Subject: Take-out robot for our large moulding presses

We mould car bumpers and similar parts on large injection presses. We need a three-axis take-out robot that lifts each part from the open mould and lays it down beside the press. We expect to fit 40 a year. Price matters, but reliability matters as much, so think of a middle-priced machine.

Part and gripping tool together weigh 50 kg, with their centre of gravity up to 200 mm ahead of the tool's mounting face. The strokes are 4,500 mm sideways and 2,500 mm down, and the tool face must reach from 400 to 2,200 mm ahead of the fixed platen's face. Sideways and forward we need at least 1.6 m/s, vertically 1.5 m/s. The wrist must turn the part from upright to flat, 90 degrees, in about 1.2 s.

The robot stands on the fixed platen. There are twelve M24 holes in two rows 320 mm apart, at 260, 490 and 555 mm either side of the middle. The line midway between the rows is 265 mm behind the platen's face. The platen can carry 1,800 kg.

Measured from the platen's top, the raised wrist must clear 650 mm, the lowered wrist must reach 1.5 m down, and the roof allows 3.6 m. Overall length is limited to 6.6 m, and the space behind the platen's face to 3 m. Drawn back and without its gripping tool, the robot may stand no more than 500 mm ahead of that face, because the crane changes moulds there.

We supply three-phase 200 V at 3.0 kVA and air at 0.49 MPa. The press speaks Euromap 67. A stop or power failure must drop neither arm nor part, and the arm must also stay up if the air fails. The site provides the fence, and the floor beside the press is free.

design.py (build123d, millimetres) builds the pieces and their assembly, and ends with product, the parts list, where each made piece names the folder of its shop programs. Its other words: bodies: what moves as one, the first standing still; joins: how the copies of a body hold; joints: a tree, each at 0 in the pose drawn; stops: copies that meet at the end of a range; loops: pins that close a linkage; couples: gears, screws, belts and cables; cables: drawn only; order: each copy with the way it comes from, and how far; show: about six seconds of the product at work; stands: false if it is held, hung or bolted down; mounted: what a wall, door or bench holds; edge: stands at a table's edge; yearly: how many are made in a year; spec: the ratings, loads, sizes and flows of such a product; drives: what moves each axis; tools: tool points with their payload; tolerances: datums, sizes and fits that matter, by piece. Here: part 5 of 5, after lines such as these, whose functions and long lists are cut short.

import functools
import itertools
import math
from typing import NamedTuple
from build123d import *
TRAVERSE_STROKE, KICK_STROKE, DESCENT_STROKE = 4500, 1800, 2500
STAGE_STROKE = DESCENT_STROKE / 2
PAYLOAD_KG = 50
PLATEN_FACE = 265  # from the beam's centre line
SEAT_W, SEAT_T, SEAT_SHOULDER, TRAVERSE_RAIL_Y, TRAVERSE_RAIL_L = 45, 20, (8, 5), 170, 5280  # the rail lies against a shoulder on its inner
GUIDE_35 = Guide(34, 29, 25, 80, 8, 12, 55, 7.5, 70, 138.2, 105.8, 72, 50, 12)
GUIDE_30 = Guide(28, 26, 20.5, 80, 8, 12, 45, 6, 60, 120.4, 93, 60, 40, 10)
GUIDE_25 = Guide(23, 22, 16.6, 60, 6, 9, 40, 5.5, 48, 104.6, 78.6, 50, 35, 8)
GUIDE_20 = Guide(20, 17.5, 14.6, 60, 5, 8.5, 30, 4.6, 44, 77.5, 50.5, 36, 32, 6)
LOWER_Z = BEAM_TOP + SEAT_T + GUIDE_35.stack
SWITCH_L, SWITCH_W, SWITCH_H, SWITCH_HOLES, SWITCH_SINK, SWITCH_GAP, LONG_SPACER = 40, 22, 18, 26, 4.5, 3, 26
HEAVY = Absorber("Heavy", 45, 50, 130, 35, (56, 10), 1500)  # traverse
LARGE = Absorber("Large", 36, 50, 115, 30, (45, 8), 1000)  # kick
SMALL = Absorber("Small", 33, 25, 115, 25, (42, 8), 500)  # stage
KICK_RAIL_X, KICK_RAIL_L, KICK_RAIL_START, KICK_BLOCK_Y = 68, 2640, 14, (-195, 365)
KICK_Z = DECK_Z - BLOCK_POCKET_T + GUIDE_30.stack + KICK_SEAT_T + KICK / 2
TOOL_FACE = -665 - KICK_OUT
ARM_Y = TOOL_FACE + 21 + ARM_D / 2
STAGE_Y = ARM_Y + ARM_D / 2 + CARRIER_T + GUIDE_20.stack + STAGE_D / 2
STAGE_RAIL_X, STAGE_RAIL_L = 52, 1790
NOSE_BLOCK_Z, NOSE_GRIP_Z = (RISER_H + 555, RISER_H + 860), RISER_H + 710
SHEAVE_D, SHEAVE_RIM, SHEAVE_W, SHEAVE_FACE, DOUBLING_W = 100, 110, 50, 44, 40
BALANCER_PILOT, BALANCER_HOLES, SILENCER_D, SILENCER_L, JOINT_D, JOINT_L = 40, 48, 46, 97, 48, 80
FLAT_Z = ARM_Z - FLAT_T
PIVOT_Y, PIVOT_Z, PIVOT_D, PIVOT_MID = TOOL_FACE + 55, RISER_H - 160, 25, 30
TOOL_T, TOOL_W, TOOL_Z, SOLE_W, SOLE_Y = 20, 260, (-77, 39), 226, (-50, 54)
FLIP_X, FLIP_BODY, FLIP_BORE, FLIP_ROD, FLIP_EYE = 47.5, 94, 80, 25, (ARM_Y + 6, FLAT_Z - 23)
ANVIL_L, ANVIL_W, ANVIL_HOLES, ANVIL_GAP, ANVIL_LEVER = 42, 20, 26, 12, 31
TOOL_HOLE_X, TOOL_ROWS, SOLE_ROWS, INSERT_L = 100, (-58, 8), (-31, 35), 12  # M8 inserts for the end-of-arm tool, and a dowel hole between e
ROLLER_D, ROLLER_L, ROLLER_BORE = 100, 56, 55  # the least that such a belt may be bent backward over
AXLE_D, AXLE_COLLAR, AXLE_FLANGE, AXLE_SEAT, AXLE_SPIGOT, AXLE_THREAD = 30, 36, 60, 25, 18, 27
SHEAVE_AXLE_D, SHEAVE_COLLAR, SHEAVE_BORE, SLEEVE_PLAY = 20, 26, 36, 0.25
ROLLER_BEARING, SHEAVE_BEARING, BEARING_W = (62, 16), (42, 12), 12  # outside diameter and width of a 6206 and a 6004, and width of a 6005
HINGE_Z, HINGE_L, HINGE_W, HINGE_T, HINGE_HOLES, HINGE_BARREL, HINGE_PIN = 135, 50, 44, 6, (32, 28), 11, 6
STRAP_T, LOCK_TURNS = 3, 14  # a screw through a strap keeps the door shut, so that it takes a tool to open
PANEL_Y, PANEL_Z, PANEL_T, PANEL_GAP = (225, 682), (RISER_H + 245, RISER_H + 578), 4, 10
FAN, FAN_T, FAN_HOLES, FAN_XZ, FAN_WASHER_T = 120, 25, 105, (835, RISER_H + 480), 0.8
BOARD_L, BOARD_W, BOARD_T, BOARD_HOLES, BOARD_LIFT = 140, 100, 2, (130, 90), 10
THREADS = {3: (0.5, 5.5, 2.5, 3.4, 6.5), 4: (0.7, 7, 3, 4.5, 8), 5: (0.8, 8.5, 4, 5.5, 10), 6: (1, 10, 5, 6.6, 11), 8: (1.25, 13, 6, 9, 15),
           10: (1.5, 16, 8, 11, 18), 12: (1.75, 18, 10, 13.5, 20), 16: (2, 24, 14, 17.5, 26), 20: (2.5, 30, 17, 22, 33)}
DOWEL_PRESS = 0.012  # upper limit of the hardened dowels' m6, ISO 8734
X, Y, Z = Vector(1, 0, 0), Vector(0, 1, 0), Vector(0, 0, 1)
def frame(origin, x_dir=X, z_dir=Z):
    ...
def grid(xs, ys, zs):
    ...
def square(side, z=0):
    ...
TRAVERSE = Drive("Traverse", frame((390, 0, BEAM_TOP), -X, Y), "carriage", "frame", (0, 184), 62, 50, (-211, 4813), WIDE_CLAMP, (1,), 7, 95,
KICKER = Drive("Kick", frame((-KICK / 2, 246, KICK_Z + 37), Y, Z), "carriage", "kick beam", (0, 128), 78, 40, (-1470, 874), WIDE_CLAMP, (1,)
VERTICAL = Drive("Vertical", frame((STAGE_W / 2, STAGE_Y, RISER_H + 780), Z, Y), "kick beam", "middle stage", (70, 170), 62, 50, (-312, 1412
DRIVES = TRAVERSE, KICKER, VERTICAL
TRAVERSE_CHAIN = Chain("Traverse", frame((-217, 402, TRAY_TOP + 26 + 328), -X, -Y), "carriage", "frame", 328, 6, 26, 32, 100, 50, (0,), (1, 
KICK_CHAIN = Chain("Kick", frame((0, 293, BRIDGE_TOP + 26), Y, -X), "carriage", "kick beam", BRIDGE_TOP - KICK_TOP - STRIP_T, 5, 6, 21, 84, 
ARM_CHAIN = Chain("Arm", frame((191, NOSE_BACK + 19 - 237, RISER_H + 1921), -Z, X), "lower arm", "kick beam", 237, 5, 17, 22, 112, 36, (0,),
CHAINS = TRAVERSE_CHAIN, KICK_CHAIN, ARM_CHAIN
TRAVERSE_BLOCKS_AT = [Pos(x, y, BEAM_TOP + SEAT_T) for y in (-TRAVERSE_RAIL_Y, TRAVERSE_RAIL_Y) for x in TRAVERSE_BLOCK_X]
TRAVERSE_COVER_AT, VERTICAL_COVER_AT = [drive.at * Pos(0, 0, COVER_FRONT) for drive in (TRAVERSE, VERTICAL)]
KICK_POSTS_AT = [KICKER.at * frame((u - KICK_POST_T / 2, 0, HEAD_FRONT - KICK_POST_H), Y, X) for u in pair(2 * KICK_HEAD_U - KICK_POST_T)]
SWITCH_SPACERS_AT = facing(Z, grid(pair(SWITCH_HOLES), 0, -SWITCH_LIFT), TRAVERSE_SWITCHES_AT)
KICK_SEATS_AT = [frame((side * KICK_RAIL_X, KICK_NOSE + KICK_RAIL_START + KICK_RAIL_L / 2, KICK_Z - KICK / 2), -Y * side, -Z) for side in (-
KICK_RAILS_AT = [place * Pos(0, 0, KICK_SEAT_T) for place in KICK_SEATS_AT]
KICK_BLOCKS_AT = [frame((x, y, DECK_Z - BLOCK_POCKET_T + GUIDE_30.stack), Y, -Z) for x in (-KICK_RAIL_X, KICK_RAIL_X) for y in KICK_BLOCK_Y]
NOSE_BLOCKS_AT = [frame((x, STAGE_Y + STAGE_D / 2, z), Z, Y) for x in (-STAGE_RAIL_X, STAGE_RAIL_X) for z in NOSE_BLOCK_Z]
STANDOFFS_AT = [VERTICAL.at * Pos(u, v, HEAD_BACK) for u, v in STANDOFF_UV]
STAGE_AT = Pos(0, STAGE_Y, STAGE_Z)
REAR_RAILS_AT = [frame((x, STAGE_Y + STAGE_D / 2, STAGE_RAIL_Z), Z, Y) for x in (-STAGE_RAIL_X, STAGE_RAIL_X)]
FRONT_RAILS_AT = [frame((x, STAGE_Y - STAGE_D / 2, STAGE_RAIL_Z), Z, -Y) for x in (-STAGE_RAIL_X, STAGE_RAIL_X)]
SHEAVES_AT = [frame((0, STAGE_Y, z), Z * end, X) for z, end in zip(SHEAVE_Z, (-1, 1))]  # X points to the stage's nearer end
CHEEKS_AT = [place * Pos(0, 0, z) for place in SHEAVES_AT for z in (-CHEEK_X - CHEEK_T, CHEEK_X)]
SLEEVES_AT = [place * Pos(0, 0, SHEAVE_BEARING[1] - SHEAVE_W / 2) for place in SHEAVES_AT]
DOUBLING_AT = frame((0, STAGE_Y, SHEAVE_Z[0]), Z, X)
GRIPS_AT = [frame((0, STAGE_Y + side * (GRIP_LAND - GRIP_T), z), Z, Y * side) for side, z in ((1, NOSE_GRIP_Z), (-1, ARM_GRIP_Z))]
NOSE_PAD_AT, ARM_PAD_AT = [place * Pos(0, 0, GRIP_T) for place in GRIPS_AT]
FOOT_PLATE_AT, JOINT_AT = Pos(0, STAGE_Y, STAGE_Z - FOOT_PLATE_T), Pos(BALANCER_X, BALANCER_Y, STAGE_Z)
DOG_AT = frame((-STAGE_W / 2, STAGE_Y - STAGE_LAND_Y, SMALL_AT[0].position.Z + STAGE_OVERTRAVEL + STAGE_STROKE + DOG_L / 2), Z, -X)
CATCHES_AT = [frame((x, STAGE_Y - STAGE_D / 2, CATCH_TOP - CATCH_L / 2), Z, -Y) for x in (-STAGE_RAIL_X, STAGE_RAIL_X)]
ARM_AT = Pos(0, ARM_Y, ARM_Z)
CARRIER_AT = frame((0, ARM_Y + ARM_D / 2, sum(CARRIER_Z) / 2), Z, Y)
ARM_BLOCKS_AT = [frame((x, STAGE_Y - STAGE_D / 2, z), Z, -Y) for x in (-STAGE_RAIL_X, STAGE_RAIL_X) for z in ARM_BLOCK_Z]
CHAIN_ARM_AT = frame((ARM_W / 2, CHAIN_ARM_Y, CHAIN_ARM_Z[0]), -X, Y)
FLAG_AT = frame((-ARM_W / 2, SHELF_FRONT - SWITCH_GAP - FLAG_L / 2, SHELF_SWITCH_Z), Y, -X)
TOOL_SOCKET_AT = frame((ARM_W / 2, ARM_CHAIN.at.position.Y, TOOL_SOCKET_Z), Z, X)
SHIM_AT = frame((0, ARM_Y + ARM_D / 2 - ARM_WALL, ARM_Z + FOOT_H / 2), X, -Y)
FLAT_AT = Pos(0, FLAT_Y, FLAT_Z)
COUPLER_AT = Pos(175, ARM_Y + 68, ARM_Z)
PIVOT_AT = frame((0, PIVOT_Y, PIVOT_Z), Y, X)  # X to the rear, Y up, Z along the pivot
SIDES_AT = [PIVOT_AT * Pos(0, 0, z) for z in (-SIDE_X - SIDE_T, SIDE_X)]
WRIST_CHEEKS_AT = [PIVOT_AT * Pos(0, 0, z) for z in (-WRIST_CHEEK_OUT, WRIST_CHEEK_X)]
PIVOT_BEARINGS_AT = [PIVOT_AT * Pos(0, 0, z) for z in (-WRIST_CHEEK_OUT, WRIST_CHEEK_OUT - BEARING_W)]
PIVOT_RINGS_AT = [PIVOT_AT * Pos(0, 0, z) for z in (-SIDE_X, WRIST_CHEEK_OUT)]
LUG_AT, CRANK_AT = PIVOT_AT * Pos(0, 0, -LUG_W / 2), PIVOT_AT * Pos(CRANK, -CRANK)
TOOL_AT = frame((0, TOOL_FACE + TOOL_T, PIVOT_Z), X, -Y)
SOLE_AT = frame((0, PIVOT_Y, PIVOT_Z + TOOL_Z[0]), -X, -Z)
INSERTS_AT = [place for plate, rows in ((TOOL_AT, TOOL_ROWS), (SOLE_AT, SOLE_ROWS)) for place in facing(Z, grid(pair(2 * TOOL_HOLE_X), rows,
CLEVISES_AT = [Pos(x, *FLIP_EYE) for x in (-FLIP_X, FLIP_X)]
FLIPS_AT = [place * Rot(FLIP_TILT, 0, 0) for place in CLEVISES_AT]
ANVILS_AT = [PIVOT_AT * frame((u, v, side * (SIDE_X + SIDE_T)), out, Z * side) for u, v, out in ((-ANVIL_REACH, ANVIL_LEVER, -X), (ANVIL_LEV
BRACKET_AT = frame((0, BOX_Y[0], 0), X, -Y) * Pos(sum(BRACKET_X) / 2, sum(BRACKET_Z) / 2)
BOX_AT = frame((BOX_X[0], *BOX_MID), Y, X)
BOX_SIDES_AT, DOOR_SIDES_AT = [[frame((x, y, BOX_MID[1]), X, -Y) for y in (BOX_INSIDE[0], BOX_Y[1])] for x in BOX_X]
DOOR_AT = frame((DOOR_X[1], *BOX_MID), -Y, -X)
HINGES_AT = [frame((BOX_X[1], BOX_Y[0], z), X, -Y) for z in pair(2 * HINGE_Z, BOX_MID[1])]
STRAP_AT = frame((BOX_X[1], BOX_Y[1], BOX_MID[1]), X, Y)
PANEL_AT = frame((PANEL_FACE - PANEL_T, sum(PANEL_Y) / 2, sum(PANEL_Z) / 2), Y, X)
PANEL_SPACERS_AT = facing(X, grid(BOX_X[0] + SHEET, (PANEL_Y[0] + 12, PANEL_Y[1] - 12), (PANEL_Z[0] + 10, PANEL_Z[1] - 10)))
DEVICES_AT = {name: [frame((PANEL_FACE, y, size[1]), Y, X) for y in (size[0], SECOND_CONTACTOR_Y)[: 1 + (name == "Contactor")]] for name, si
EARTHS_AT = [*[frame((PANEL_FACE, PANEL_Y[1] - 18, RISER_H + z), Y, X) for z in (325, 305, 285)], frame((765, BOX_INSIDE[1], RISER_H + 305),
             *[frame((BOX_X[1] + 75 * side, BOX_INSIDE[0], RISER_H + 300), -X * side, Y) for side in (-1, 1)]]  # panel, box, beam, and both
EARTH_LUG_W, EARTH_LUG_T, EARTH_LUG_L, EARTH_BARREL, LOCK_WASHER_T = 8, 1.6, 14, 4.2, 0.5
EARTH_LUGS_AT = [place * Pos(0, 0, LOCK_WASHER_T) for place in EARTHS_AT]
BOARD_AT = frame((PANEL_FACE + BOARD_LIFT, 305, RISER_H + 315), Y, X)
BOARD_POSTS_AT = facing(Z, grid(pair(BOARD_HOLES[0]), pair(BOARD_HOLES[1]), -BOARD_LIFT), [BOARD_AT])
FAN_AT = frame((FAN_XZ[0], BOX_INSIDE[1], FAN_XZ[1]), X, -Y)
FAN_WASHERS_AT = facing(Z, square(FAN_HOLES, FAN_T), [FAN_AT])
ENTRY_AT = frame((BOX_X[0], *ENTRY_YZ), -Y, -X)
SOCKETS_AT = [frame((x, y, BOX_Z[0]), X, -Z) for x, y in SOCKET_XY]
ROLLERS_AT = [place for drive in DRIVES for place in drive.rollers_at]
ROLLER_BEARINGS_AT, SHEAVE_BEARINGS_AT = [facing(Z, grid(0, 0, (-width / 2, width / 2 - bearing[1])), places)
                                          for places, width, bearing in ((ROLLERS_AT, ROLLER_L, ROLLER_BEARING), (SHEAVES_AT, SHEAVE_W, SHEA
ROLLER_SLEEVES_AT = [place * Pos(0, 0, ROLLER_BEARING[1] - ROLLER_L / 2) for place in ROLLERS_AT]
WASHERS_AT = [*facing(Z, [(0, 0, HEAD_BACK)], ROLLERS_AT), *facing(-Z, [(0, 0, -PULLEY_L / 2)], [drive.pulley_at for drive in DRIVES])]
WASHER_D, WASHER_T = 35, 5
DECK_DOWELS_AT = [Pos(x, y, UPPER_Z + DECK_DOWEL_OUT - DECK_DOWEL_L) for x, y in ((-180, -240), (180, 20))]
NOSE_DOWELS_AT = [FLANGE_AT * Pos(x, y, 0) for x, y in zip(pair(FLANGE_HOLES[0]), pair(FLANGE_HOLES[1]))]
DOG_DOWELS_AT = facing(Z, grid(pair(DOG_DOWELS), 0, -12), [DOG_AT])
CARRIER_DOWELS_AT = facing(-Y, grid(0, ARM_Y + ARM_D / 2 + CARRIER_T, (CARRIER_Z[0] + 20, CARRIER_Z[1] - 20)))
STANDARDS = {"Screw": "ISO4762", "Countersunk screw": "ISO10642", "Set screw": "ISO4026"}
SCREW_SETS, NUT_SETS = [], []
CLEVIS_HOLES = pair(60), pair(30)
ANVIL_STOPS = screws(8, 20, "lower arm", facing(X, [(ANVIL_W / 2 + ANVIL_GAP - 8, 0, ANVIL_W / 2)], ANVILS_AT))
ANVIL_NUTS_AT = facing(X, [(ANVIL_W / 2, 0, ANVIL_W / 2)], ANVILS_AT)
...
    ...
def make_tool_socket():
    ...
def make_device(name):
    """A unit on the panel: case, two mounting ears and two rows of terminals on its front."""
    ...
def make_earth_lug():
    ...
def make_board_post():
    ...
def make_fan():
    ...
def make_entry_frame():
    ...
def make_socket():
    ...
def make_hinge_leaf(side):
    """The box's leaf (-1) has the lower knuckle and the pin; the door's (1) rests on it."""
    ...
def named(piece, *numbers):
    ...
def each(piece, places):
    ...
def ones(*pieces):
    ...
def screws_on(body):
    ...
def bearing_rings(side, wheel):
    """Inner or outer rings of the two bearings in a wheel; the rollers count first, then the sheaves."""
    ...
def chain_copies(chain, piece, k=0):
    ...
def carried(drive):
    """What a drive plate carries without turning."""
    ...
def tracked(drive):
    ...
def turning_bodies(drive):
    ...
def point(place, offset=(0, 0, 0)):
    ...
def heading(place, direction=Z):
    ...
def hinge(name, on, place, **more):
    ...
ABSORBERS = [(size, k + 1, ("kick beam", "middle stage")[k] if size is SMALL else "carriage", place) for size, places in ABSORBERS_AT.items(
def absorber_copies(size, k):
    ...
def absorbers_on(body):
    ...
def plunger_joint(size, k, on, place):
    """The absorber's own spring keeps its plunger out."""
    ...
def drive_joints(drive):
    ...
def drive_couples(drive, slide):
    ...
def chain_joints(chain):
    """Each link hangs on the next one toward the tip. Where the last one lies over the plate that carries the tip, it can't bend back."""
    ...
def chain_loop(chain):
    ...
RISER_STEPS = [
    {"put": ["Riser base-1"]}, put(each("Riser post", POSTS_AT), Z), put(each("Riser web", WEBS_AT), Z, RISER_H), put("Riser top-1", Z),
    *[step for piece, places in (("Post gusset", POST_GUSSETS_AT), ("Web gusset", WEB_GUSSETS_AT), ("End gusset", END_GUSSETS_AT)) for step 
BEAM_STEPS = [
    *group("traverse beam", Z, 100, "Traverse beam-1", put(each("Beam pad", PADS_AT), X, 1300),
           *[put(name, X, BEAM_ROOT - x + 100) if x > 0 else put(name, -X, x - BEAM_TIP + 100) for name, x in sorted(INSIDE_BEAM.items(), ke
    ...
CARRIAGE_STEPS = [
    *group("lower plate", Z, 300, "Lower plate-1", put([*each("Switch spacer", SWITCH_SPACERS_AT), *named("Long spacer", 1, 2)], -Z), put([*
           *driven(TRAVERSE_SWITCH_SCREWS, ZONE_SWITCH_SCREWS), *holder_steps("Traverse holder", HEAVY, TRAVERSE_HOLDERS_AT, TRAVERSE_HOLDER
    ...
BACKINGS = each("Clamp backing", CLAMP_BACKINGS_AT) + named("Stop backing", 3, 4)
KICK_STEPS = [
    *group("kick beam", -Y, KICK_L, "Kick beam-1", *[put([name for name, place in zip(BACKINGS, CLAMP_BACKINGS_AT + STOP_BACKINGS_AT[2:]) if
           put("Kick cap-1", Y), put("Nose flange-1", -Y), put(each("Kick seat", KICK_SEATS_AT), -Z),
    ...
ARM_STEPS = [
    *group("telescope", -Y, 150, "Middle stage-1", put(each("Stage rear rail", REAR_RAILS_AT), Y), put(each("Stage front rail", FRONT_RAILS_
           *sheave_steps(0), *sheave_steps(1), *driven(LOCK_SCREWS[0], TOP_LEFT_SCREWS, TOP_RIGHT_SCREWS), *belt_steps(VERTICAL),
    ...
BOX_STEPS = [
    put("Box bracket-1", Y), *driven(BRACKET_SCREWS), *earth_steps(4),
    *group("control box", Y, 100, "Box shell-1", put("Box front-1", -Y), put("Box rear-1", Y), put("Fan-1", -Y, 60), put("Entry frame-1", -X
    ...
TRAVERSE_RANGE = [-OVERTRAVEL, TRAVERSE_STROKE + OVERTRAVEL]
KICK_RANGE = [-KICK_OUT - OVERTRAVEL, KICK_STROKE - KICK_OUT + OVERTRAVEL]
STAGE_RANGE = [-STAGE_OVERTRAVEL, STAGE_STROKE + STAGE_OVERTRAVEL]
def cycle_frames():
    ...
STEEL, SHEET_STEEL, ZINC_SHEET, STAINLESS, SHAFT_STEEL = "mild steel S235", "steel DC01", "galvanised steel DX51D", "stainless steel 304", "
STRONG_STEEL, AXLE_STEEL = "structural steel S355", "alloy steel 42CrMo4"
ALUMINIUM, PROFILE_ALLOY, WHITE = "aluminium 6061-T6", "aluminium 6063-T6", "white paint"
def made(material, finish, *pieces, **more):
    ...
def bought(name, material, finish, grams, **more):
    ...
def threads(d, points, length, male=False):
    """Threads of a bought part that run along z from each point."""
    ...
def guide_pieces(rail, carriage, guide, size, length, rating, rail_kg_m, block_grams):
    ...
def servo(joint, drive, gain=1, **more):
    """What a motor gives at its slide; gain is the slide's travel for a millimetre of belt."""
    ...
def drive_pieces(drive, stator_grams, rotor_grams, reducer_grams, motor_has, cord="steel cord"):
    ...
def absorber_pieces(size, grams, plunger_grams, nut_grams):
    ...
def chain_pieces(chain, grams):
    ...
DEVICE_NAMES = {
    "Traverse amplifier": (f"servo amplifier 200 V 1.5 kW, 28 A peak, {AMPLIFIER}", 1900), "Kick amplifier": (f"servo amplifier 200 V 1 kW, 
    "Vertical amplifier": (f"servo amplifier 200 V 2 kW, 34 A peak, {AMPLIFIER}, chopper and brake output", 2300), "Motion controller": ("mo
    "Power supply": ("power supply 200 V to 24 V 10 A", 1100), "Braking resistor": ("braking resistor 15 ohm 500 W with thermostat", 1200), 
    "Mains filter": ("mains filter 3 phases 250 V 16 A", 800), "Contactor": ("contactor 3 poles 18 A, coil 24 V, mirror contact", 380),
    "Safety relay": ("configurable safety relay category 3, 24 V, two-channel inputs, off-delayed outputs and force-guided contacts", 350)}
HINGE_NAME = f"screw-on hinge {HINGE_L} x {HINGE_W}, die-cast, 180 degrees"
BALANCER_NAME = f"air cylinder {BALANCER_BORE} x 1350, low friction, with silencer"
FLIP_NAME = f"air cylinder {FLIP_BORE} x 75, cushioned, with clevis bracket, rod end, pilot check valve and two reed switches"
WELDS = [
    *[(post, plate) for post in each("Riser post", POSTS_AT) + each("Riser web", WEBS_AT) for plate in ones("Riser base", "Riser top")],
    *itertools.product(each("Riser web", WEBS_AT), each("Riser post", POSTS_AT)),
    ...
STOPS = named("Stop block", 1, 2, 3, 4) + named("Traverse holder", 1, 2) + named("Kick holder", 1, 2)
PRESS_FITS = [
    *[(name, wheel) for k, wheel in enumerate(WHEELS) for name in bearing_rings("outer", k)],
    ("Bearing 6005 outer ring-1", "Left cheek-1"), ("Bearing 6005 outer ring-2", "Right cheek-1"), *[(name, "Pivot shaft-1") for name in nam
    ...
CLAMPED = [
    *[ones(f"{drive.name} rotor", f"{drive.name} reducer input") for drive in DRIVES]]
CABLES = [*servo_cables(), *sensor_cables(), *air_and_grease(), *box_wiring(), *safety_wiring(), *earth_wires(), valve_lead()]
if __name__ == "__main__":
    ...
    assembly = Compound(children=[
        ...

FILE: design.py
        VERTICAL_COVER_AT * make_vertical_cover(),  # Vertical cover-1
        STAGE_AT * make_middle_stage(),  # Middle stage-1
        *placed(make_rail(GUIDE_25, STAGE_RAIL_L), REAR_RAILS_AT),  # Stage rear rail
        *placed(make_rail(GUIDE_20, STAGE_RAIL_L), FRONT_RAILS_AT),  # Stage front rail
        *placed(make_sheave(), SHEAVES_AT),  # Sheave
        *placed(make_sheave_axle(), SHEAVES_AT),  # Sheave axle
        *placed(make_sheave_sleeve(), SLEEVES_AT),  # Sheave sleeve
        *placed(make_circlip(SHEAVE_CLIP), [place * Pos(0, 0, SHEAVE_W / 2) for place in SHEAVES_AT]),  # Sheave circlip
        *placed(make_sheave_cheek(), CHEEKS_AT),  # Sheave cheek
        DOUBLING_AT * make_doubling_belt(),  # Doubling belt-1
        *placed(make_belt_grip(), GRIPS_AT),  # Belt grip
        NOSE_PAD_AT * make_nose_pad(),  # Nose pad-1
        ARM_PAD_AT * make_arm_pad(),  # Arm pad-1
        FOOT_PLATE_AT * make_foot_plate(),  # Foot plate-1
        DOG_AT * make_stage_dog(),  # Stage dog-1
        *placed(make_dowel(6 + DOWEL_PRESS, 24), DOG_DOWELS_AT + CARRIER_DOWELS_AT),  # Small dowel
        *placed(make_arm_stop(), CATCHES_AT),  # Arm stop
        ARM_AT * make_lower_arm(),  # Lower arm-1
        CARRIER_AT * make_carrier_plate(),  # Carrier plate-1
        *placed(make_guide_block(GUIDE_20), ARM_BLOCKS_AT),  # Arm block
        CHAIN_ARM_AT * make_chain_arm(),  # Chain arm-1
        FLAG_AT * make_arm_flag(),  # Arm flag-1
        ARM_AT * make_arm_foot(),  # Arm foot-1
        SHIM_AT * make_foot_shim(),  # Foot shim-1
        TOOL_SOCKET_AT * make_tool_socket(),  # Tool socket-1
        FLAT_AT * make_flat_plate(),  # Flat plate-1
        COUPLER_AT * make_coupler(),  # Air coupler-1
        *placed(make_side_plate(), SIDES_AT),  # Side plate
        *placed(make_flip_stop(), ANVILS_AT),  # Flip stop
        *placed(make_nut(8, 13, 4), ANVIL_NUTS_AT),  # Lock nut
        PIVOT_AT * make_pivot_shaft(),  # Pivot shaft-1
        *placed(make_pivot_ring(), PIVOT_RINGS_AT),  # Pivot ring
        *placed(ring(25, 32, BEARING_W), PIVOT_BEARINGS_AT),  # Bearing 6005 inner ring
        *placed(ring(32.1, 47, BEARING_W), PIVOT_BEARINGS_AT),  # Bearing 6005 outer ring
        WRIST_CHEEKS_AT[0] * make_left_cheek(),  # Left cheek-1
        WRIST_CHEEKS_AT[1] * make_right_cheek(),  # Right cheek-1
        LUG_AT * make_crank_lug(),  # Crank lug-1
        CRANK_AT * make_crank_pin(),  # Crank pin-1
        TOOL_AT * make_tool_plate(),  # Tool plate-1
        SOLE_AT * make_tool_sole(),  # Tool sole-1
        *placed(ring(8, 12, INSERT_L), INSERTS_AT),  # Thread insert
        *placed(make_flip_clevis(), CLEVISES_AT),  # Flip clevis
        *placed(make_flip_barrel(), FLIPS_AT),  # Flip barrel
        *placed(make_flip_rod(), FLIPS_AT),  # Flip rod
        *placed(make_wide_clamp(), TRAVERSE.clamps_at + KICKER.clamps_at),  # Wide clamp
        *placed(make_traverse_clamp_cap(), TRAVERSE.caps_at),  # Traverse clamp cap
        *placed(make_kick_clamp_cap(), KICKER.caps_at),  # Kick clamp cap
        *placed(make_wide_anchor(), TRAVERSE.anchors_at + KICKER.anchors_at),  # Wide anchor
        *placed(make_narrow_clamp(), VERTICAL.clamps_at),  # Narrow clamp
        *placed(make_vertical_clamp_cap(), VERTICAL.caps_at),  # Vertical clamp cap
        *placed(make_narrow_anchor(), VERTICAL.anchors_at),  # Narrow anchor
        *placed(make_roller(), ROLLERS_AT),  # Roller
        *placed(make_roller_axle(), ROLLERS_AT),  # Roller axle
        *placed(make_roller_sleeve(), ROLLER_SLEEVES_AT),  # Roller sleeve
        *placed(make_circlip(ROLLER_CLIP), [place * Pos(0, 0, -ROLLER_L / 2 - ROLLER_CLIP.t) for place in ROLLERS_AT]),  # Circlip
        *placed(ring(AXLE_D, 40, ROLLER_BEARING[1]), ROLLER_BEARINGS_AT),  # Bearing 6206 inner ring
        *placed(ring(40.1, *ROLLER_BEARING), ROLLER_BEARINGS_AT),  # Bearing 6206 outer ring
        *placed(ring(SHEAVE_AXLE_D, 27, SHEAVE_BEARING[1]), SHEAVE_BEARINGS_AT),  # Bearing 6004 inner ring
        *placed(ring(27.1, *SHEAVE_BEARING), SHEAVE_BEARINGS_AT),  # Bearing 6004 outer ring
        *placed(ring(13, WASHER_D, WASHER_T), WASHERS_AT),  # Washer
        *placed(make_key(), [drive.reducer_at * KEY_AT for drive in DRIVES]),  # Key
        TRAVERSE.motor_at * make_motor(TRAVERSE),  # Traverse motor-1
        TRAVERSE.motor_at * make_rotor(TRAVERSE),  # Traverse rotor-1
        TRAVERSE.reducer_at * make_reducer(TRAVERSE),  # Traverse reducer-1
        TRAVERSE.reducer_at * make_reducer_input(TRAVERSE),  # Traverse reducer input-1
        TRAVERSE.reducer_at * make_reducer_output(TRAVERSE),  # Traverse reducer output-1
        TRAVERSE.pulley_at * make_pulley(TRAVERSE.belt_w),  # Traverse pulley-1
        TRAVERSE.at * make_belt(TRAVERSE),  # Traverse belt-1
        TRAVERSE.at * make_bight(TRAVERSE),  # Traverse belt bight-1
        KICKER.motor_at * make_motor(KICKER),  # Kick motor-1
        KICKER.motor_at * make_rotor(KICKER),  # Kick rotor-1
        KICKER.reducer_at * make_reducer(KICKER),  # Kick reducer-1
        KICKER.reducer_at * make_reducer_input(KICKER),  # Kick reducer input-1
        KICKER.reducer_at * make_reducer_output(KICKER),  # Kick reducer output-1
        KICKER.pulley_at * make_pulley(KICKER.belt_w),  # Kick pulley-1
        KICKER.at * make_belt(KICKER),  # Kick belt-1
        KICKER.at * make_bight(KICKER),  # Kick belt bight-1
        VERTICAL.motor_at * make_motor(VERTICAL),  # Vertical motor-1
        VERTICAL.motor_at * make_rotor(VERTICAL),  # Vertical rotor-1
        VERTICAL.reducer_at * make_reducer(VERTICAL),  # Vertical reducer-1
        VERTICAL.reducer_at * make_reducer_input(VERTICAL),  # Vertical reducer input-1
        VERTICAL.reducer_at * make_reducer_output(VERTICAL),  # Vertical reducer output-1
        VERTICAL.pulley_at * make_pulley(VERTICAL.belt_w),  # Vertical pulley-1
        VERTICAL.at * make_belt(VERTICAL),  # Vertical belt-1
        VERTICAL.at * make_bight(VERTICAL),  # Vertical belt bight-1
        *placed(make_chain_end(TRAVERSE_CHAIN, -1), TRAVERSE_CHAIN.abreast([TRAVERSE_CHAIN.at])),  # Traverse chain root
        *placed(make_link(TRAVERSE_CHAIN), TRAVERSE_CHAIN.abreast(TRAVERSE_CHAIN.pins()[:-1])),  # Traverse chain link
        *placed(make_chain_end(TRAVERSE_CHAIN, 1), TRAVERSE_CHAIN.abreast(TRAVERSE_CHAIN.pins()[-1:])),  # Traverse chain tip
        *placed(make_chain_end(KICK_CHAIN, -1), KICK_CHAIN.abreast([KICK_CHAIN.at])),  # Kick chain root
        *placed(make_link(KICK_CHAIN), KICK_CHAIN.abreast(KICK_CHAIN.pins()[:-1])),  # Kick chain link
        *placed(make_chain_end(KICK_CHAIN, 1), KICK_CHAIN.abreast(KICK_CHAIN.pins()[-1:])),  # Kick chain tip
        *placed(make_chain_end(ARM_CHAIN, -1), ARM_CHAIN.abreast([ARM_CHAIN.at])),  # Arm chain root
        *placed(make_link(ARM_CHAIN), ARM_CHAIN.abreast(ARM_CHAIN.pins()[:-1])),  # Arm chain link
        *placed(make_chain_end(ARM_CHAIN, 1), ARM_CHAIN.abreast(ARM_CHAIN.pins()[-1:])),  # Arm chain tip
        BRACKET_AT * make_box_bracket(),  # Box bracket-1
        BOX_AT * make_box_shell(),  # Box shell-1
        BOX_SIDES_AT[0] * make_box_front(),  # Box front-1
        BOX_SIDES_AT[1] * make_box_rear(),  # Box rear-1
        DOOR_AT * make_door_shell(),  # Door shell-1
        DOOR_SIDES_AT[0] * make_door_front(),  # Door front-1
        DOOR_SIDES_AT[1] * make_door_rear(),  # Door rear-1
        STRAP_AT * make_door_strap(),  # Door strap-1
        *placed(make_hinge_leaf(-1), HINGES_AT),  # Hinge box leaf
        *placed(make_hinge_leaf(1), HINGES_AT),  # Hinge door leaf
        PANEL_AT * make_panel(),  # Panel-1
        *placed(make_nut(6, 10, PANEL_GAP), PANEL_SPACERS_AT),  # Panel spacer
        *placed(ring(4.3, 8, LOCK_WASHER_T), EARTHS_AT),  # Earth washer
        *placed(make_earth_lug(), EARTH_LUGS_AT),  # Earth lug
        *placed(make_device("Traverse amplifier"), DEVICES_AT["Traverse amplifier"]),  # Traverse amplifier
        *placed(make_device("Kick amplifier"), DEVICES_AT["Kick amplifier"]),  # Kick amplifier
        *placed(make_device("Vertical amplifier"), DEVICES_AT["Vertical amplifier"]),  # Vertical amplifier
        *placed(make_device("Motion controller"), DEVICES_AT["Motion controller"]),  # Motion controller
        *placed(make_device("Power supply"), DEVICES_AT["Power supply"]),  # Power supply
        *placed(make_device("Braking resistor"), DEVICES_AT["Braking resistor"]),  # Braking resistor
        *placed(make_device("Breaker"), DEVICES_AT["Breaker"]),  # Breaker
        *placed(make_device("Mains filter"), DEVICES_AT["Mains filter"]),  # Mains filter
        *placed(make_device("Contactor"), DEVICES_AT["Contactor"]),  # Contactor
        *placed(make_device("Safety relay"), DEVICES_AT["Safety relay"]),  # Safety relay
        BOARD_AT * make_io_board(),  # IO board-1
        *placed(make_board_post(), BOARD_POSTS_AT),  # Board post
        FAN_AT * make_fan(),  # Fan-1
        *placed(ring(4.3, 9, FAN_WASHER_T), FAN_WASHERS_AT),  # Fan washer
        ENTRY_AT * make_entry_frame(),  # Entry frame-1
        *placed(make_socket(), SOCKETS_AT),  # Socket
        *placed_screws("Countersunk screw M4x10"),  # Countersunk screw M4x10
        *placed_screws("Countersunk screw M5x16"),  # Countersunk screw M5x16
        *placed_screws("Countersunk screw M6x20"),  # Countersunk screw M6x20
        *placed_screws("Screw M3x6"),  # Screw M3x6
        *placed_screws("Screw M4x6"),  # Screw M4x6

        *placed_screws("Screw M4x8"),  # Screw M4x8
        *placed_screws("Screw M4x10"),  # Screw M4x10
        *placed_screws("Screw M4x12"),  # Screw M4x12
        *placed_screws("Screw M4x16"),  # Screw M4x16
        *placed_screws("Screw M4x20"),  # Screw M4x20
        *placed_screws("Screw M4x25"),  # Screw M4x25
        *placed_screws("Screw M4x30"),  # Screw M4x30
        *placed_screws("Screw M4x50"),  # Screw M4x50
        *placed_screws("Screw M5x8"),  # Screw M5x8
        *placed_screws("Screw M5x16"),  # Screw M5x16
        *placed_screws("Screw M5x20"),  # Screw M5x20
        *placed_screws("Screw M5x30"),  # Screw M5x30
        *placed_screws("Screw M5x45"),  # Screw M5x45
        *placed_screws("Screw M5x60"),  # Screw M5x60
        *placed_screws("Screw M5x65"),  # Screw M5x65
        *placed_screws("Screw M6x12"),  # Screw M6x12
        *placed_screws("Screw M6x20"),  # Screw M6x20
        *placed_screws("Screw M6x25"),  # Screw M6x25
        *placed_screws("Screw M6x30"),  # Screw M6x30
        *placed_screws("Screw M6x35"),  # Screw M6x35
        *placed_screws("Screw M6x45"),  # Screw M6x45
        *placed_screws("Screw M6x60"),  # Screw M6x60
        *placed_screws("Screw M8x12"),  # Screw M8x12
        *placed_screws("Screw M8x16"),  # Screw M8x16
        *placed_screws("Screw M8x20"),  # Screw M8x20
        *placed_screws("Screw M8x25"),  # Screw M8x25
        *placed_screws("Screw M8x30"),  # Screw M8x30
        *placed_screws("Screw M8x35"),  # Screw M8x35
        *placed_screws("Screw M8x40"),  # Screw M8x40
        *placed_screws("Screw M8x45"),  # Screw M8x45
        *placed_screws("Screw M8x70"),  # Screw M8x70
        *placed_screws("Screw M10x40"),  # Screw M10x40
        *placed_screws("Screw M10x50"),  # Screw M10x50
        *placed_screws("Screw M10x55"),  # Screw M10x55
        *placed_screws("Screw M10x60"),  # Screw M10x60
        *placed_screws("Screw M10x70"),  # Screw M10x70
        *placed_screws("Screw M10x80"),  # Screw M10x80
        *placed_screws("Screw M12x16"),  # Screw M12x16
        *placed_screws("Screw M12x30"),  # Screw M12x30
        *placed_screws("Screw M12x50"),  # Screw M12x50
        *placed_screws("Screw M16x40"),  # Screw M16x40
        *placed_screws("Screw M20x65"),  # Screw M20x65
        *placed_screws("Set screw M6x8"),  # Set screw M6x8
        *placed_screws("Set screw M8x16"),  # Set screw M8x16
        *placed_nuts(4),  # Nylon nut M4
        *placed_nuts(5),  # Nylon nut M5
        *placed_nuts(6),  # Nylon nut M6
    ])

product = {
    "name": "Take-out robot with sliding kick beam, 50 kg",
    "yearly": 40,
    "pieces": {
        **made(STEEL, WHITE, "Riser base", "Riser top", "Riser post", "Riser web", "Post gusset", "Web gusset", "End gusset", "Traverse beam", "Beam pad", "Diaphragm", "Beam cap",
               "Tapping pad", "Zone cam", "Kick beam", "Clamp backing", "Stop backing", "Kick cap", "Arm flag", "Box bracket"),
        **made(STEEL, "grey paint", "Nose flange"),
        **made(STEEL, "steel", "Traverse seat", "Kick seat"),
        **made(STEEL, "blackened steel", "Stop block", "Traverse holder", "Kick holder", "Stage dog", "Arm stop", "Roller sleeve", "Sheave sleeve", "Pivot ring"),
        **made(STEEL, "blackened steel", "Flip stop", threads=[{"male": False, "d": 8, "pitch": 1.25, "from": [ANVIL_W / 2, 0, ANVIL_W / 2], "to": [-ANVIL_W / 2, 0, ANVIL_W / 2]}]),
        **made(SHEET_STEEL, WHITE, "Chain tray", "Traverse cover", "Housing", "Housing lid", "Bridge", "Vertical cover", "Box shell", "Box front", "Box rear", "Door shell", "Door front", "Door rear", "Door strap"),
        **made(STRONG_STEEL, WHITE, "Chain arm"),
        **made(ZINC_SHEET, "zinc steel", "Panel"),
        **made(STAINLESS, "stainless steel", "Wear strip", "Foot shim"),
        **made(AXLE_STEEL, "blackened steel", "Roller axle"),
        **made(SHAFT_STEEL, "blackened steel", "Sheave axle", "Pivot shaft", "Crank pin"),
        **made(ALUMINIUM, "aluminium", "Lower plate", "Upper plate", "Traverse drive plate", "Kick drive plate", "Kick drive post", "Chain hanger", "Wide clamp", "Traverse clamp cap", "Kick clamp cap", "Wide anchor",
               "Narrow clamp", "Vertical clamp cap", "Narrow anchor", "Roller", "Nose plate", "Shelf", "Vertical drive plate", "Standoff", "Belt grip", "Nose pad", "Arm pad", "Sheave", "Sheave cheek",
               "Foot plate", "Carrier plate", "Arm foot", "Flat plate", "Side plate", "Left cheek", "Right cheek", "Crank lug", "Tool plate", "Tool sole"),
        **made(PROFILE_ALLOY, WHITE, "Middle stage", "Lower arm"),
        **made("FR4", "green plastic", "IO board"),
        **guide_pieces("Traverse rail", "Traverse block", GUIDE_35, 35, TRAVERSE_RAIL_L, 60.2, 6.3, 1920),
        **guide_pieces("Kick rail", "Kick block", GUIDE_30, 30, KICK_RAIL_L, 47.3, 4.47, 1160),
        **guide_pieces("Stage rear rail", "Nose block", GUIDE_25, 25, STAGE_RAIL_L, 32.7, 3.21, 690),
        **guide_pieces("Stage front rail", "Arm block", GUIDE_20, 20, STAGE_RAIL_L, 17.8, 2.21, 300),
        **drive_pieces(TRAVERSE, 4700, 2800, 6200, "high inertia 18 kg cm2"),
        **drive_pieces(KICKER, 3900, 1900, 6200, "high inertia 12 kg cm2"),
        **drive_pieces(VERTICAL, 4950, 1650, 8800, "24 V spring-applied brake 8 N m", "polyurethane with carbon cord, 9 kN working load"),
        **absorber_pieces(HEAVY, 1200, 170, 65), **absorber_pieces(LARGE, 700, 140, 35), **absorber_pieces(SMALL, 580, 105, 32),
        **chain_pieces(TRAVERSE_CHAIN, 150), **chain_pieces(KICK_CHAIN, 110), **chain_pieces(ARM_CHAIN, 110),
        **{name: bought(text, "ABS", "dark grey plastic", grams) for name, (text, grams) in DEVICE_NAMES.items()},
        **{s.piece: {"bought": f"{STANDARDS[s.piece.rsplit(' ', 1)[0]]} M{s.d}x{s.length}", "finish": "blackened steel"} for s in SCREW_SETS},
        **{s.piece: {"bought": f"ISO10511 M{s.d}", "finish": "zinc steel"} for s in NUT_SETS},
        **{f"Bearing {size} {side} ring": {"bought": f"BEARING {size}"} for size in (6004, 6005) for side in ("inner", "outer")},
        **{f"Bearing 6206 {side} ring": bought("ball bearing 6206-2RS, 30 x 62 x 16, 20.3 kN", "bearing steel", "ground steel", grams) for side, grams in (("inner", 60), ("outer", 140))},
        "Riser dowel": {"bought": "ISO2338 16x40"}, "Deck dowel": {"bought": "ISO2338 10x40"},
        "Small dowel": bought("hardened dowel pin 6 m6 x 24, steel, ISO 8734", "hardened steel, 60 HRC", "ground steel", 5.3),
        **{f"{where} dowel": {"bought": "ISO2338 10x30"} for where in ("Nose", "Shelf", "Stop")},
        "Lock nut": {"bought": "ISO4035 M8", "finish": "blackened steel"},
        "Washer": bought("hardened washer DIN 6340, 13 x 35 x 5", "steel", "blackened steel", 33),
        "Beam washer": bought("heavy washer DIN 7349, 21 x 44 x 8", "steel", "blackened steel", 74),
        "Circlip": bought("shaft circlip DIN 471 30 x 1.5, groove 28.6 x 1.6", "spring steel", "blackened spring steel", 3.3),
        "Sheave circlip": bought("shaft circlip DIN 471 20 x 1.2, groove 19 x 1.3", "spring steel", "blackened spring steel", 1.3),
        "Thread insert": bought("self-locking threaded insert M8 in M12, 12 long", "stainless steel 304", "stainless steel", 5, threads=threads(12, [(0, 0, 0)], INSERT_L, male=True) + threads(8, [(0, 0, 0)], INSERT_L)),
        "Key": bought("parallel key DIN6885 A 10 x 8 x 50, steel C45", "steel C45", "steel", 30),
        "Doubling belt": bought(f"timing belt HTD 8M, {DOUBLING_W} wide, steel cord, cut to length", "rubber", "black rubber", 1050),
        "Switch": bought("inductive proximity switch 24 V, 5 mm range, turnable head, with plug", "PBT-GF30", "black plastic", 40),
        "Switch spacer": bought("spacer 4.3 x 8 x 6", "aluminium", "aluminium", 0.6),
        "Safety switch": bought("inductive safety switch 24 V, two OSSD outputs, PL d, 5 mm range, turnable head, with plug", "PBT-GF30", "black plastic", 50),
        "Long spacer": bought(f"spacer 4.3 x 8 x {LONG_SPACER}", "aluminium", "aluminium", 2.5),
        "Air tank": bought("aluminium air receiver 24 l, 1.1 MPa, with check, relief and lockable dump valve", "aluminium", "aluminium", 8000,
                           threads=[{"male": False, "d": 8, "pitch": THREADS[8][0], "from": list(hole), "to": list(hole - X * 16)} for hole in tank_holes()]),
        "Tool socket": bought("sensor distributor 24 V, 4 ports M12", "PBT-GF30", "black plastic", 80),
        "Balancer": bought(BALANCER_NAME, "aluminium", "aluminium", 7800, threads=threads(8, square(BALANCER_HOLES), 20)),
        "Balancer rod": bought(BALANCER_NAME, "steel", "chrome", 6200, threads=threads(20, [(0, 0, BALANCER_ROD_END)], -25, male=True)),
        "Floating joint": bought("floating joint M20 to M16", "steel", "blackened steel", 800, threads=threads(16, [(0, 0, 0)], 24) + threads(20, [(0, 0, JOINT_L)], -28)),
        "Flip clevis": bought(FLIP_NAME, "aluminium", "blackened steel", 220, threads=threads(6, grid(*CLEVIS_HOLES, FLAT_Z - FLIP_EYE[1]), -8)),
        "Flip barrel": bought(FLIP_NAME, "aluminium", "aluminium", 1900), "Flip rod": bought(FLIP_NAME, "steel", "chrome", 1050),
        "Air regulator": bought("filter regulator G1/2 with gauge and pressure switch, set to 0.49 MPa", "aluminium", "grey paint", 850),
        "Valve manifold": bought("valve manifold 24 V: 5/3 closed-centre flip valve, bistable part gripper, sprue gripper and vacuum valves, ejector with switch, balancer regulator", "aluminium", "grey paint", 2400),
        "Junction box": bought("sensor and valve junction box 24 V, 10 ports M12", "PBT-GF30", "black plastic", 350),
        "Grease pump": bought("hand grease pump with 400 ml cartridge and distributor", "aluminium", "grey paint", 1800),
        "Air coupler": bought("push-in bulkhead block, 3 ports for 6 mm tube", "aluminium", "aluminium", 90),
        "Hinge box leaf": bought(HINGE_NAME, "zinc", "chrome", 52), "Hinge door leaf": bought(HINGE_NAME, "zinc", "chrome", 43),
        "Earth lug": bought("bare ring terminal 2.5 mm2, M4", "copper", "tin", 1.2),
        "Earth washer": bought("serrated lock washer DIN 6798 A 4.3", "spring steel", "zinc steel", 0.2),
        "Fan washer": {"bought": "ISO7089 M4"},
        "Panel spacer": bought("hexagon standoff M6 x 10, tapped through", "steel", "zinc steel", 5, threads=threads(6, [(0, 0, 0)], PANEL_GAP)),
        "Board post": bought("hexagon standoff M3 x 10, male and female", "brass", "brass", 2, threads=threads(3, [(0, 0, 0)], -6, male=True) + threads(3, [(0, 0, BOARD_LIFT)], -6)),
        "Fan": bought("fan 120 x 25, 24 V 4 W", "PBT-GF30", "black plastic", 160),
        "Entry frame": bought("split cable entry frame with nine grommets and strain relief", "PA6-GF30", "black plastic", 90),
        "Socket": bought("keyed circular flange receptacle, MIL-DTL-5015 shell 32", "aluminium", "dark grey paint", 120),  # the mains inlet has pins, and the inserts of all four differ
    },
    "bodies": {
        "frame": ["Riser base-1"],
        "carriage": [*ones("Lower plate", "Upper plate", "Traverse cover", "Housing", "Housing lid", "Bridge", "Chain hanger", "Valve manifold", "Junction box", "Grease pump"),
                     *each("Traverse block", TRAVERSE_BLOCKS_AT), *each("Kick block", KICK_BLOCKS_AT), *each("Kick drive post", KICK_POSTS_AT), *each("Deck dowel", DECK_DOWELS_AT),
                     *STOPS[4:], *named("Stop dowel", *range(9, 17)), *absorbers_on("carriage"),
                     *named("Switch", 1, 2, 3, 4), "Safety switch-1", *each("Switch spacer", SWITCH_SPACERS_AT), *named("Long spacer", 1, 2), *carried(TRAVERSE), *carried(KICKER),
                     *chain_copies(TRAVERSE_CHAIN, "root"), *chain_copies(KICK_CHAIN, "root"), *screws_on("carriage")],
        "kick beam": [*ones("Kick beam", "Kick cap", "Nose flange", "Wear strip", "Nose plate", "Shelf", "Balancer", "Vertical cover", "Belt grip", "Nose pad", "Air tank", "Shelf dowel"), *BACKINGS,
                      *named("Switch", 5, 6), "Safety switch-2", *named("Long spacer", 3, 4),
                      *each("Kick seat", KICK_SEATS_AT), *each("Kick rail", KICK_RAILS_AT), *each("Nose dowel", NOSE_DOWELS_AT), *each("Nose block", NOSE_BLOCKS_AT), *each("Standoff", STANDOFFS_AT),
                      *named("Stop block", 3, 4), *named("Stop dowel", 5, 6, 7, 8), *absorbers_on("kick beam"), *tracked(KICKER), *carried(VERTICAL),
                      *chain_copies(KICK_CHAIN, "tip"), *chain_copies(ARM_CHAIN, "tip"), *screws_on("kick beam")],
        "middle stage": [*ones("Middle stage", "Doubling belt", "Foot plate", "Floating joint", "Balancer rod", "Stage dog"), *each("Stage rear rail", REAR_RAILS_AT), *each("Stage front rail", FRONT_RAILS_AT),
                         *each("Sheave axle", SHEAVES_AT), *each("Sheave sleeve", SLEEVES_AT), *each("Sheave circlip", SHEAVES_AT), *each("Sheave cheek", CHEEKS_AT),
                         *each("Arm stop", CATCHES_AT), *named("Small dowel", 1, 2), *absorbers_on("middle stage"),
                         *bearing_rings("inner", 6), *bearing_rings("inner", 7), *tracked(VERTICAL), *screws_on("middle stage")],
        "lower arm": [*ones("Lower arm", "Carrier plate", "Arm pad", "Chain arm", "Arm flag", "Arm foot", "Foot shim", "Flat plate", "Air coupler", "Tool socket", "Pivot shaft"),
                      "Belt grip-2", *named("Small dowel", 3, 4), *each("Arm block", ARM_BLOCKS_AT),
                      *[name for piece in ("Side plate", "Pivot ring", "Bearing 6005 inner ring", "Flip clevis") for name in named(piece, 1, 2)],
                      *each("Flip stop", ANVILS_AT), *each("Lock nut", ANVIL_NUTS_AT), *chain_copies(ARM_CHAIN, "root"), *screws_on("lower arm")],
        "tool plate": [*ones("Tool plate", "Tool sole", "Left cheek", "Right cheek", "Crank lug", "Crank pin"), *named("Bearing 6005 outer ring", 1, 2), *each("Thread insert", INSERTS_AT),
                       *screws_on("tool plate")],
        "door": [*ones("Door shell", "Door front", "Door rear", "Door strap"), *each("Hinge door leaf", HINGES_AT), *[f"Earth {piece}-{len(EARTHS_AT)}" for piece in ("washer", "lug")], *screws_on("door")],
        "door lock": DOOR_LOCK.names,
        **{f"flip {part} {k}": [f"Flip {part}-{k}"] for part in ("barrel", "rod") for k in (1, 2)},
        **{f"sheave {k}": [f"Sheave-{k}", *bearing_rings("outer", len(ROLLERS_AT) + k - 1)] for k in (1, 2)},
        **{f"{size.name.lower()} plunger {k}": [f"{size.name} plunger-{k}"] for size, k, *_ in ABSORBERS},
        **{body: copies for drive in DRIVES for body, copies in turning_bodies(drive).items()},
        **{chain.body(k): chain_copies(chain, "link", k) for chain in CHAINS for k in range(chain.links)},
    },
    "joins": [*[[*two, "weld"] for two in WELDS], *[[*two, "press"] for two in PRESS_FITS], *[[*two, "clamp"] for two in CLAMPED],
              *[[f"Circlip-{k}", f"Roller axle-{k}", "snap"] for k in range(1, len(ROLLERS_AT) + 1)], *[[f"Sheave circlip-{k}", f"Sheave axle-{k}", "snap"] for k in (1, 2)]],
    "joints": [
        {"name": "traverse", "type": "slide", "on": "frame", "moves": "carriage", "at": [0, 0, LOWER_Z], "axis": [-1, 0, 0], "range": TRAVERSE_RANGE},
        {"name": "kick", "type": "slide", "on": "carriage", "moves": "kick beam", "at": [0, 0, KICK_Z], "axis": [0, -1, 0], "range": KICK_RANGE},
        {"name": "descent", "type": "slide", "on": "kick beam", "moves": "lower arm", "at": [0, ARM_Y, NOSE_GRIP_Z], "axis": [0, 0, -1], "range": [2 * end for end in STAGE_RANGE]},
        {"name": "stage", "type": "slide", "on": "kick beam", "moves": "middle stage", "at": [0, STAGE_Y, NOSE_GRIP_Z], "axis": [0, 0, -1], "range": STAGE_RANGE},
        hinge("flip", "lower arm", PIVOT_AT, moves="tool plate", range=[0, 90]),
        *[hinge(f"flip barrel {k + 1}", "lower arm", place * ACROSS, range=[-0.5, 4.5]) for k, place in enumerate(CLEVISES_AT)],
        *[{"name": f"flip rod {k + 1}", "type": "slide", "on": f"flip barrel {k + 1}", "moves": f"flip rod {k + 1}", "at": point(place, (0, 0, FLIP_NOSE)), "axis": heading(place), "range": [-1, 76]}
          for k, place in enumerate(FLIPS_AT)],
        hinge("door lock", "frame", DOOR_LOCK.places[0], type="screw", pitch=THREADS[DOOR_LOCK.d][0], range=[0, 360 * LOCK_TURNS], comes_out=True),
        hinge("door", "frame", HINGES_AT[0] * frame((0, 0, HINGE_T), X, -Y), range=[0, 180], after={"door lock": 360 * LOCK_TURNS}, holds_by=["Door strap-1", "Box rear-1"]),
        *[hinge(f"sheave {k + 1}", "middle stage", place) for k, place in enumerate(SHEAVES_AT)],
        *itertools.starmap(plunger_joint, ABSORBERS),
        *[joint for drive in DRIVES for joint in drive_joints(drive)],
        *[joint for chain in CHAINS for joint in chain_joints(chain)],
    ],
    "loops": [*[{"between": [f"flip rod {k + 1}", "tool plate"], "at": point(CRANK_AT, (0, 0, x)), "axis": [1, 0, 0]} for k, x in enumerate((-FLIP_X, FLIP_X))], *map(chain_loop, CHAINS)],
    "couples": [
        # One run of the doubling belt is gripped at the nose and the other at the arm, so the stage with its two sheaves travels half as far as the arm.
        {"follows": "stage", "drive": "descent", "ratio": STAGE_STROKE / DESCENT_STROKE, "between": ["Doubling belt-1", "Belt grip-2"], "belt": "Doubling belt-1"},
        *drive_couples(TRAVERSE, "traverse"), *drive_couples(KICKER, "kick"), *drive_couples(VERTICAL, "stage"),
    ],
    "stops": [
        *[{"joint": "traverse", "at": at, "between": [f"Stop block-{k}", f"Heavy plunger-{k}"]} for k, at in enumerate(TRAVERSE_RANGE, 1)],
        *[{"joint": "kick", "at": at, "between": [f"Stop block-{k + 2}", f"Large plunger-{k}"]} for k, at in enumerate(KICK_RANGE, 1)],
        *[{"joint": "stage", "at": at, "between": two} for at, two in zip(STAGE_RANGE, (["Small plunger-2", "Shelf-1"], ["Stage dog-1", "Small plunger-1"]))],
        *[{"joint": f"{size.name.lower()} plunger {k}", "at": at, "between": absorber_copies(size, k)[:2]} for size, k, *_ in ABSORBERS for at in (0, size.stroke)],
        *[{"joint": "flip", "at": at, "between": ["Tool plate-1", ANVIL_STOPS.names[k]]} for k, at in ((0, 0), (2, 90))],
    ],
    "drives": [
        servo("traverse", TRAVERSE), servo("kick", KICKER),
        # The motor moves the stage, and the doubling belt the arm. The figures are those at the arm, without the 0.8 kN that the balancer adds there
        servo("descent", VERTICAL, DESCENT_STROKE / STAGE_STROKE, brake=True),
        # Both cylinders turn the flip, and the figures are those of the two; one is named
        {"joint": "flip", "by": ones("Flip barrel", "Flip rod"), "rated": 158, "peak": 175, "speed": 90},
    ],
    "tools": [{"on": "Tool plate-1", "at": [0, TOOL_FACE, PIVOT_Z + sum(TOOL_Z) / 2], "payload_kg": PAYLOAD_KG}],
    "cables": CABLES,
    "order": [*RISER_STEPS, *BEAM_STEPS, *CARRIAGE_STEPS, *KICK_STEPS, *ARM_STEPS, *BOX_STEPS],
    # Holders and dog are screwed to their seats while the dowel holes are reamed through both, and are marked to go back there after coating
    "tolerances": {"together": [["Traverse holder", "Lower plate"], ["Kick holder", "Upper plate"], ["Stage dog", "Middle stage"]]},
    "show": list(cycle_frames()),
    "spec": {"grams": 1630000, "size": [5914, None, None], "volts": 200, "watts": 3000},  # the supply is rated 3.0 kVA
    "stands": False,
    "mounted": ["Riser base-1"],  # on the press's fixed platen
    "edge": [0, -1, PLATEN_FACE],
}
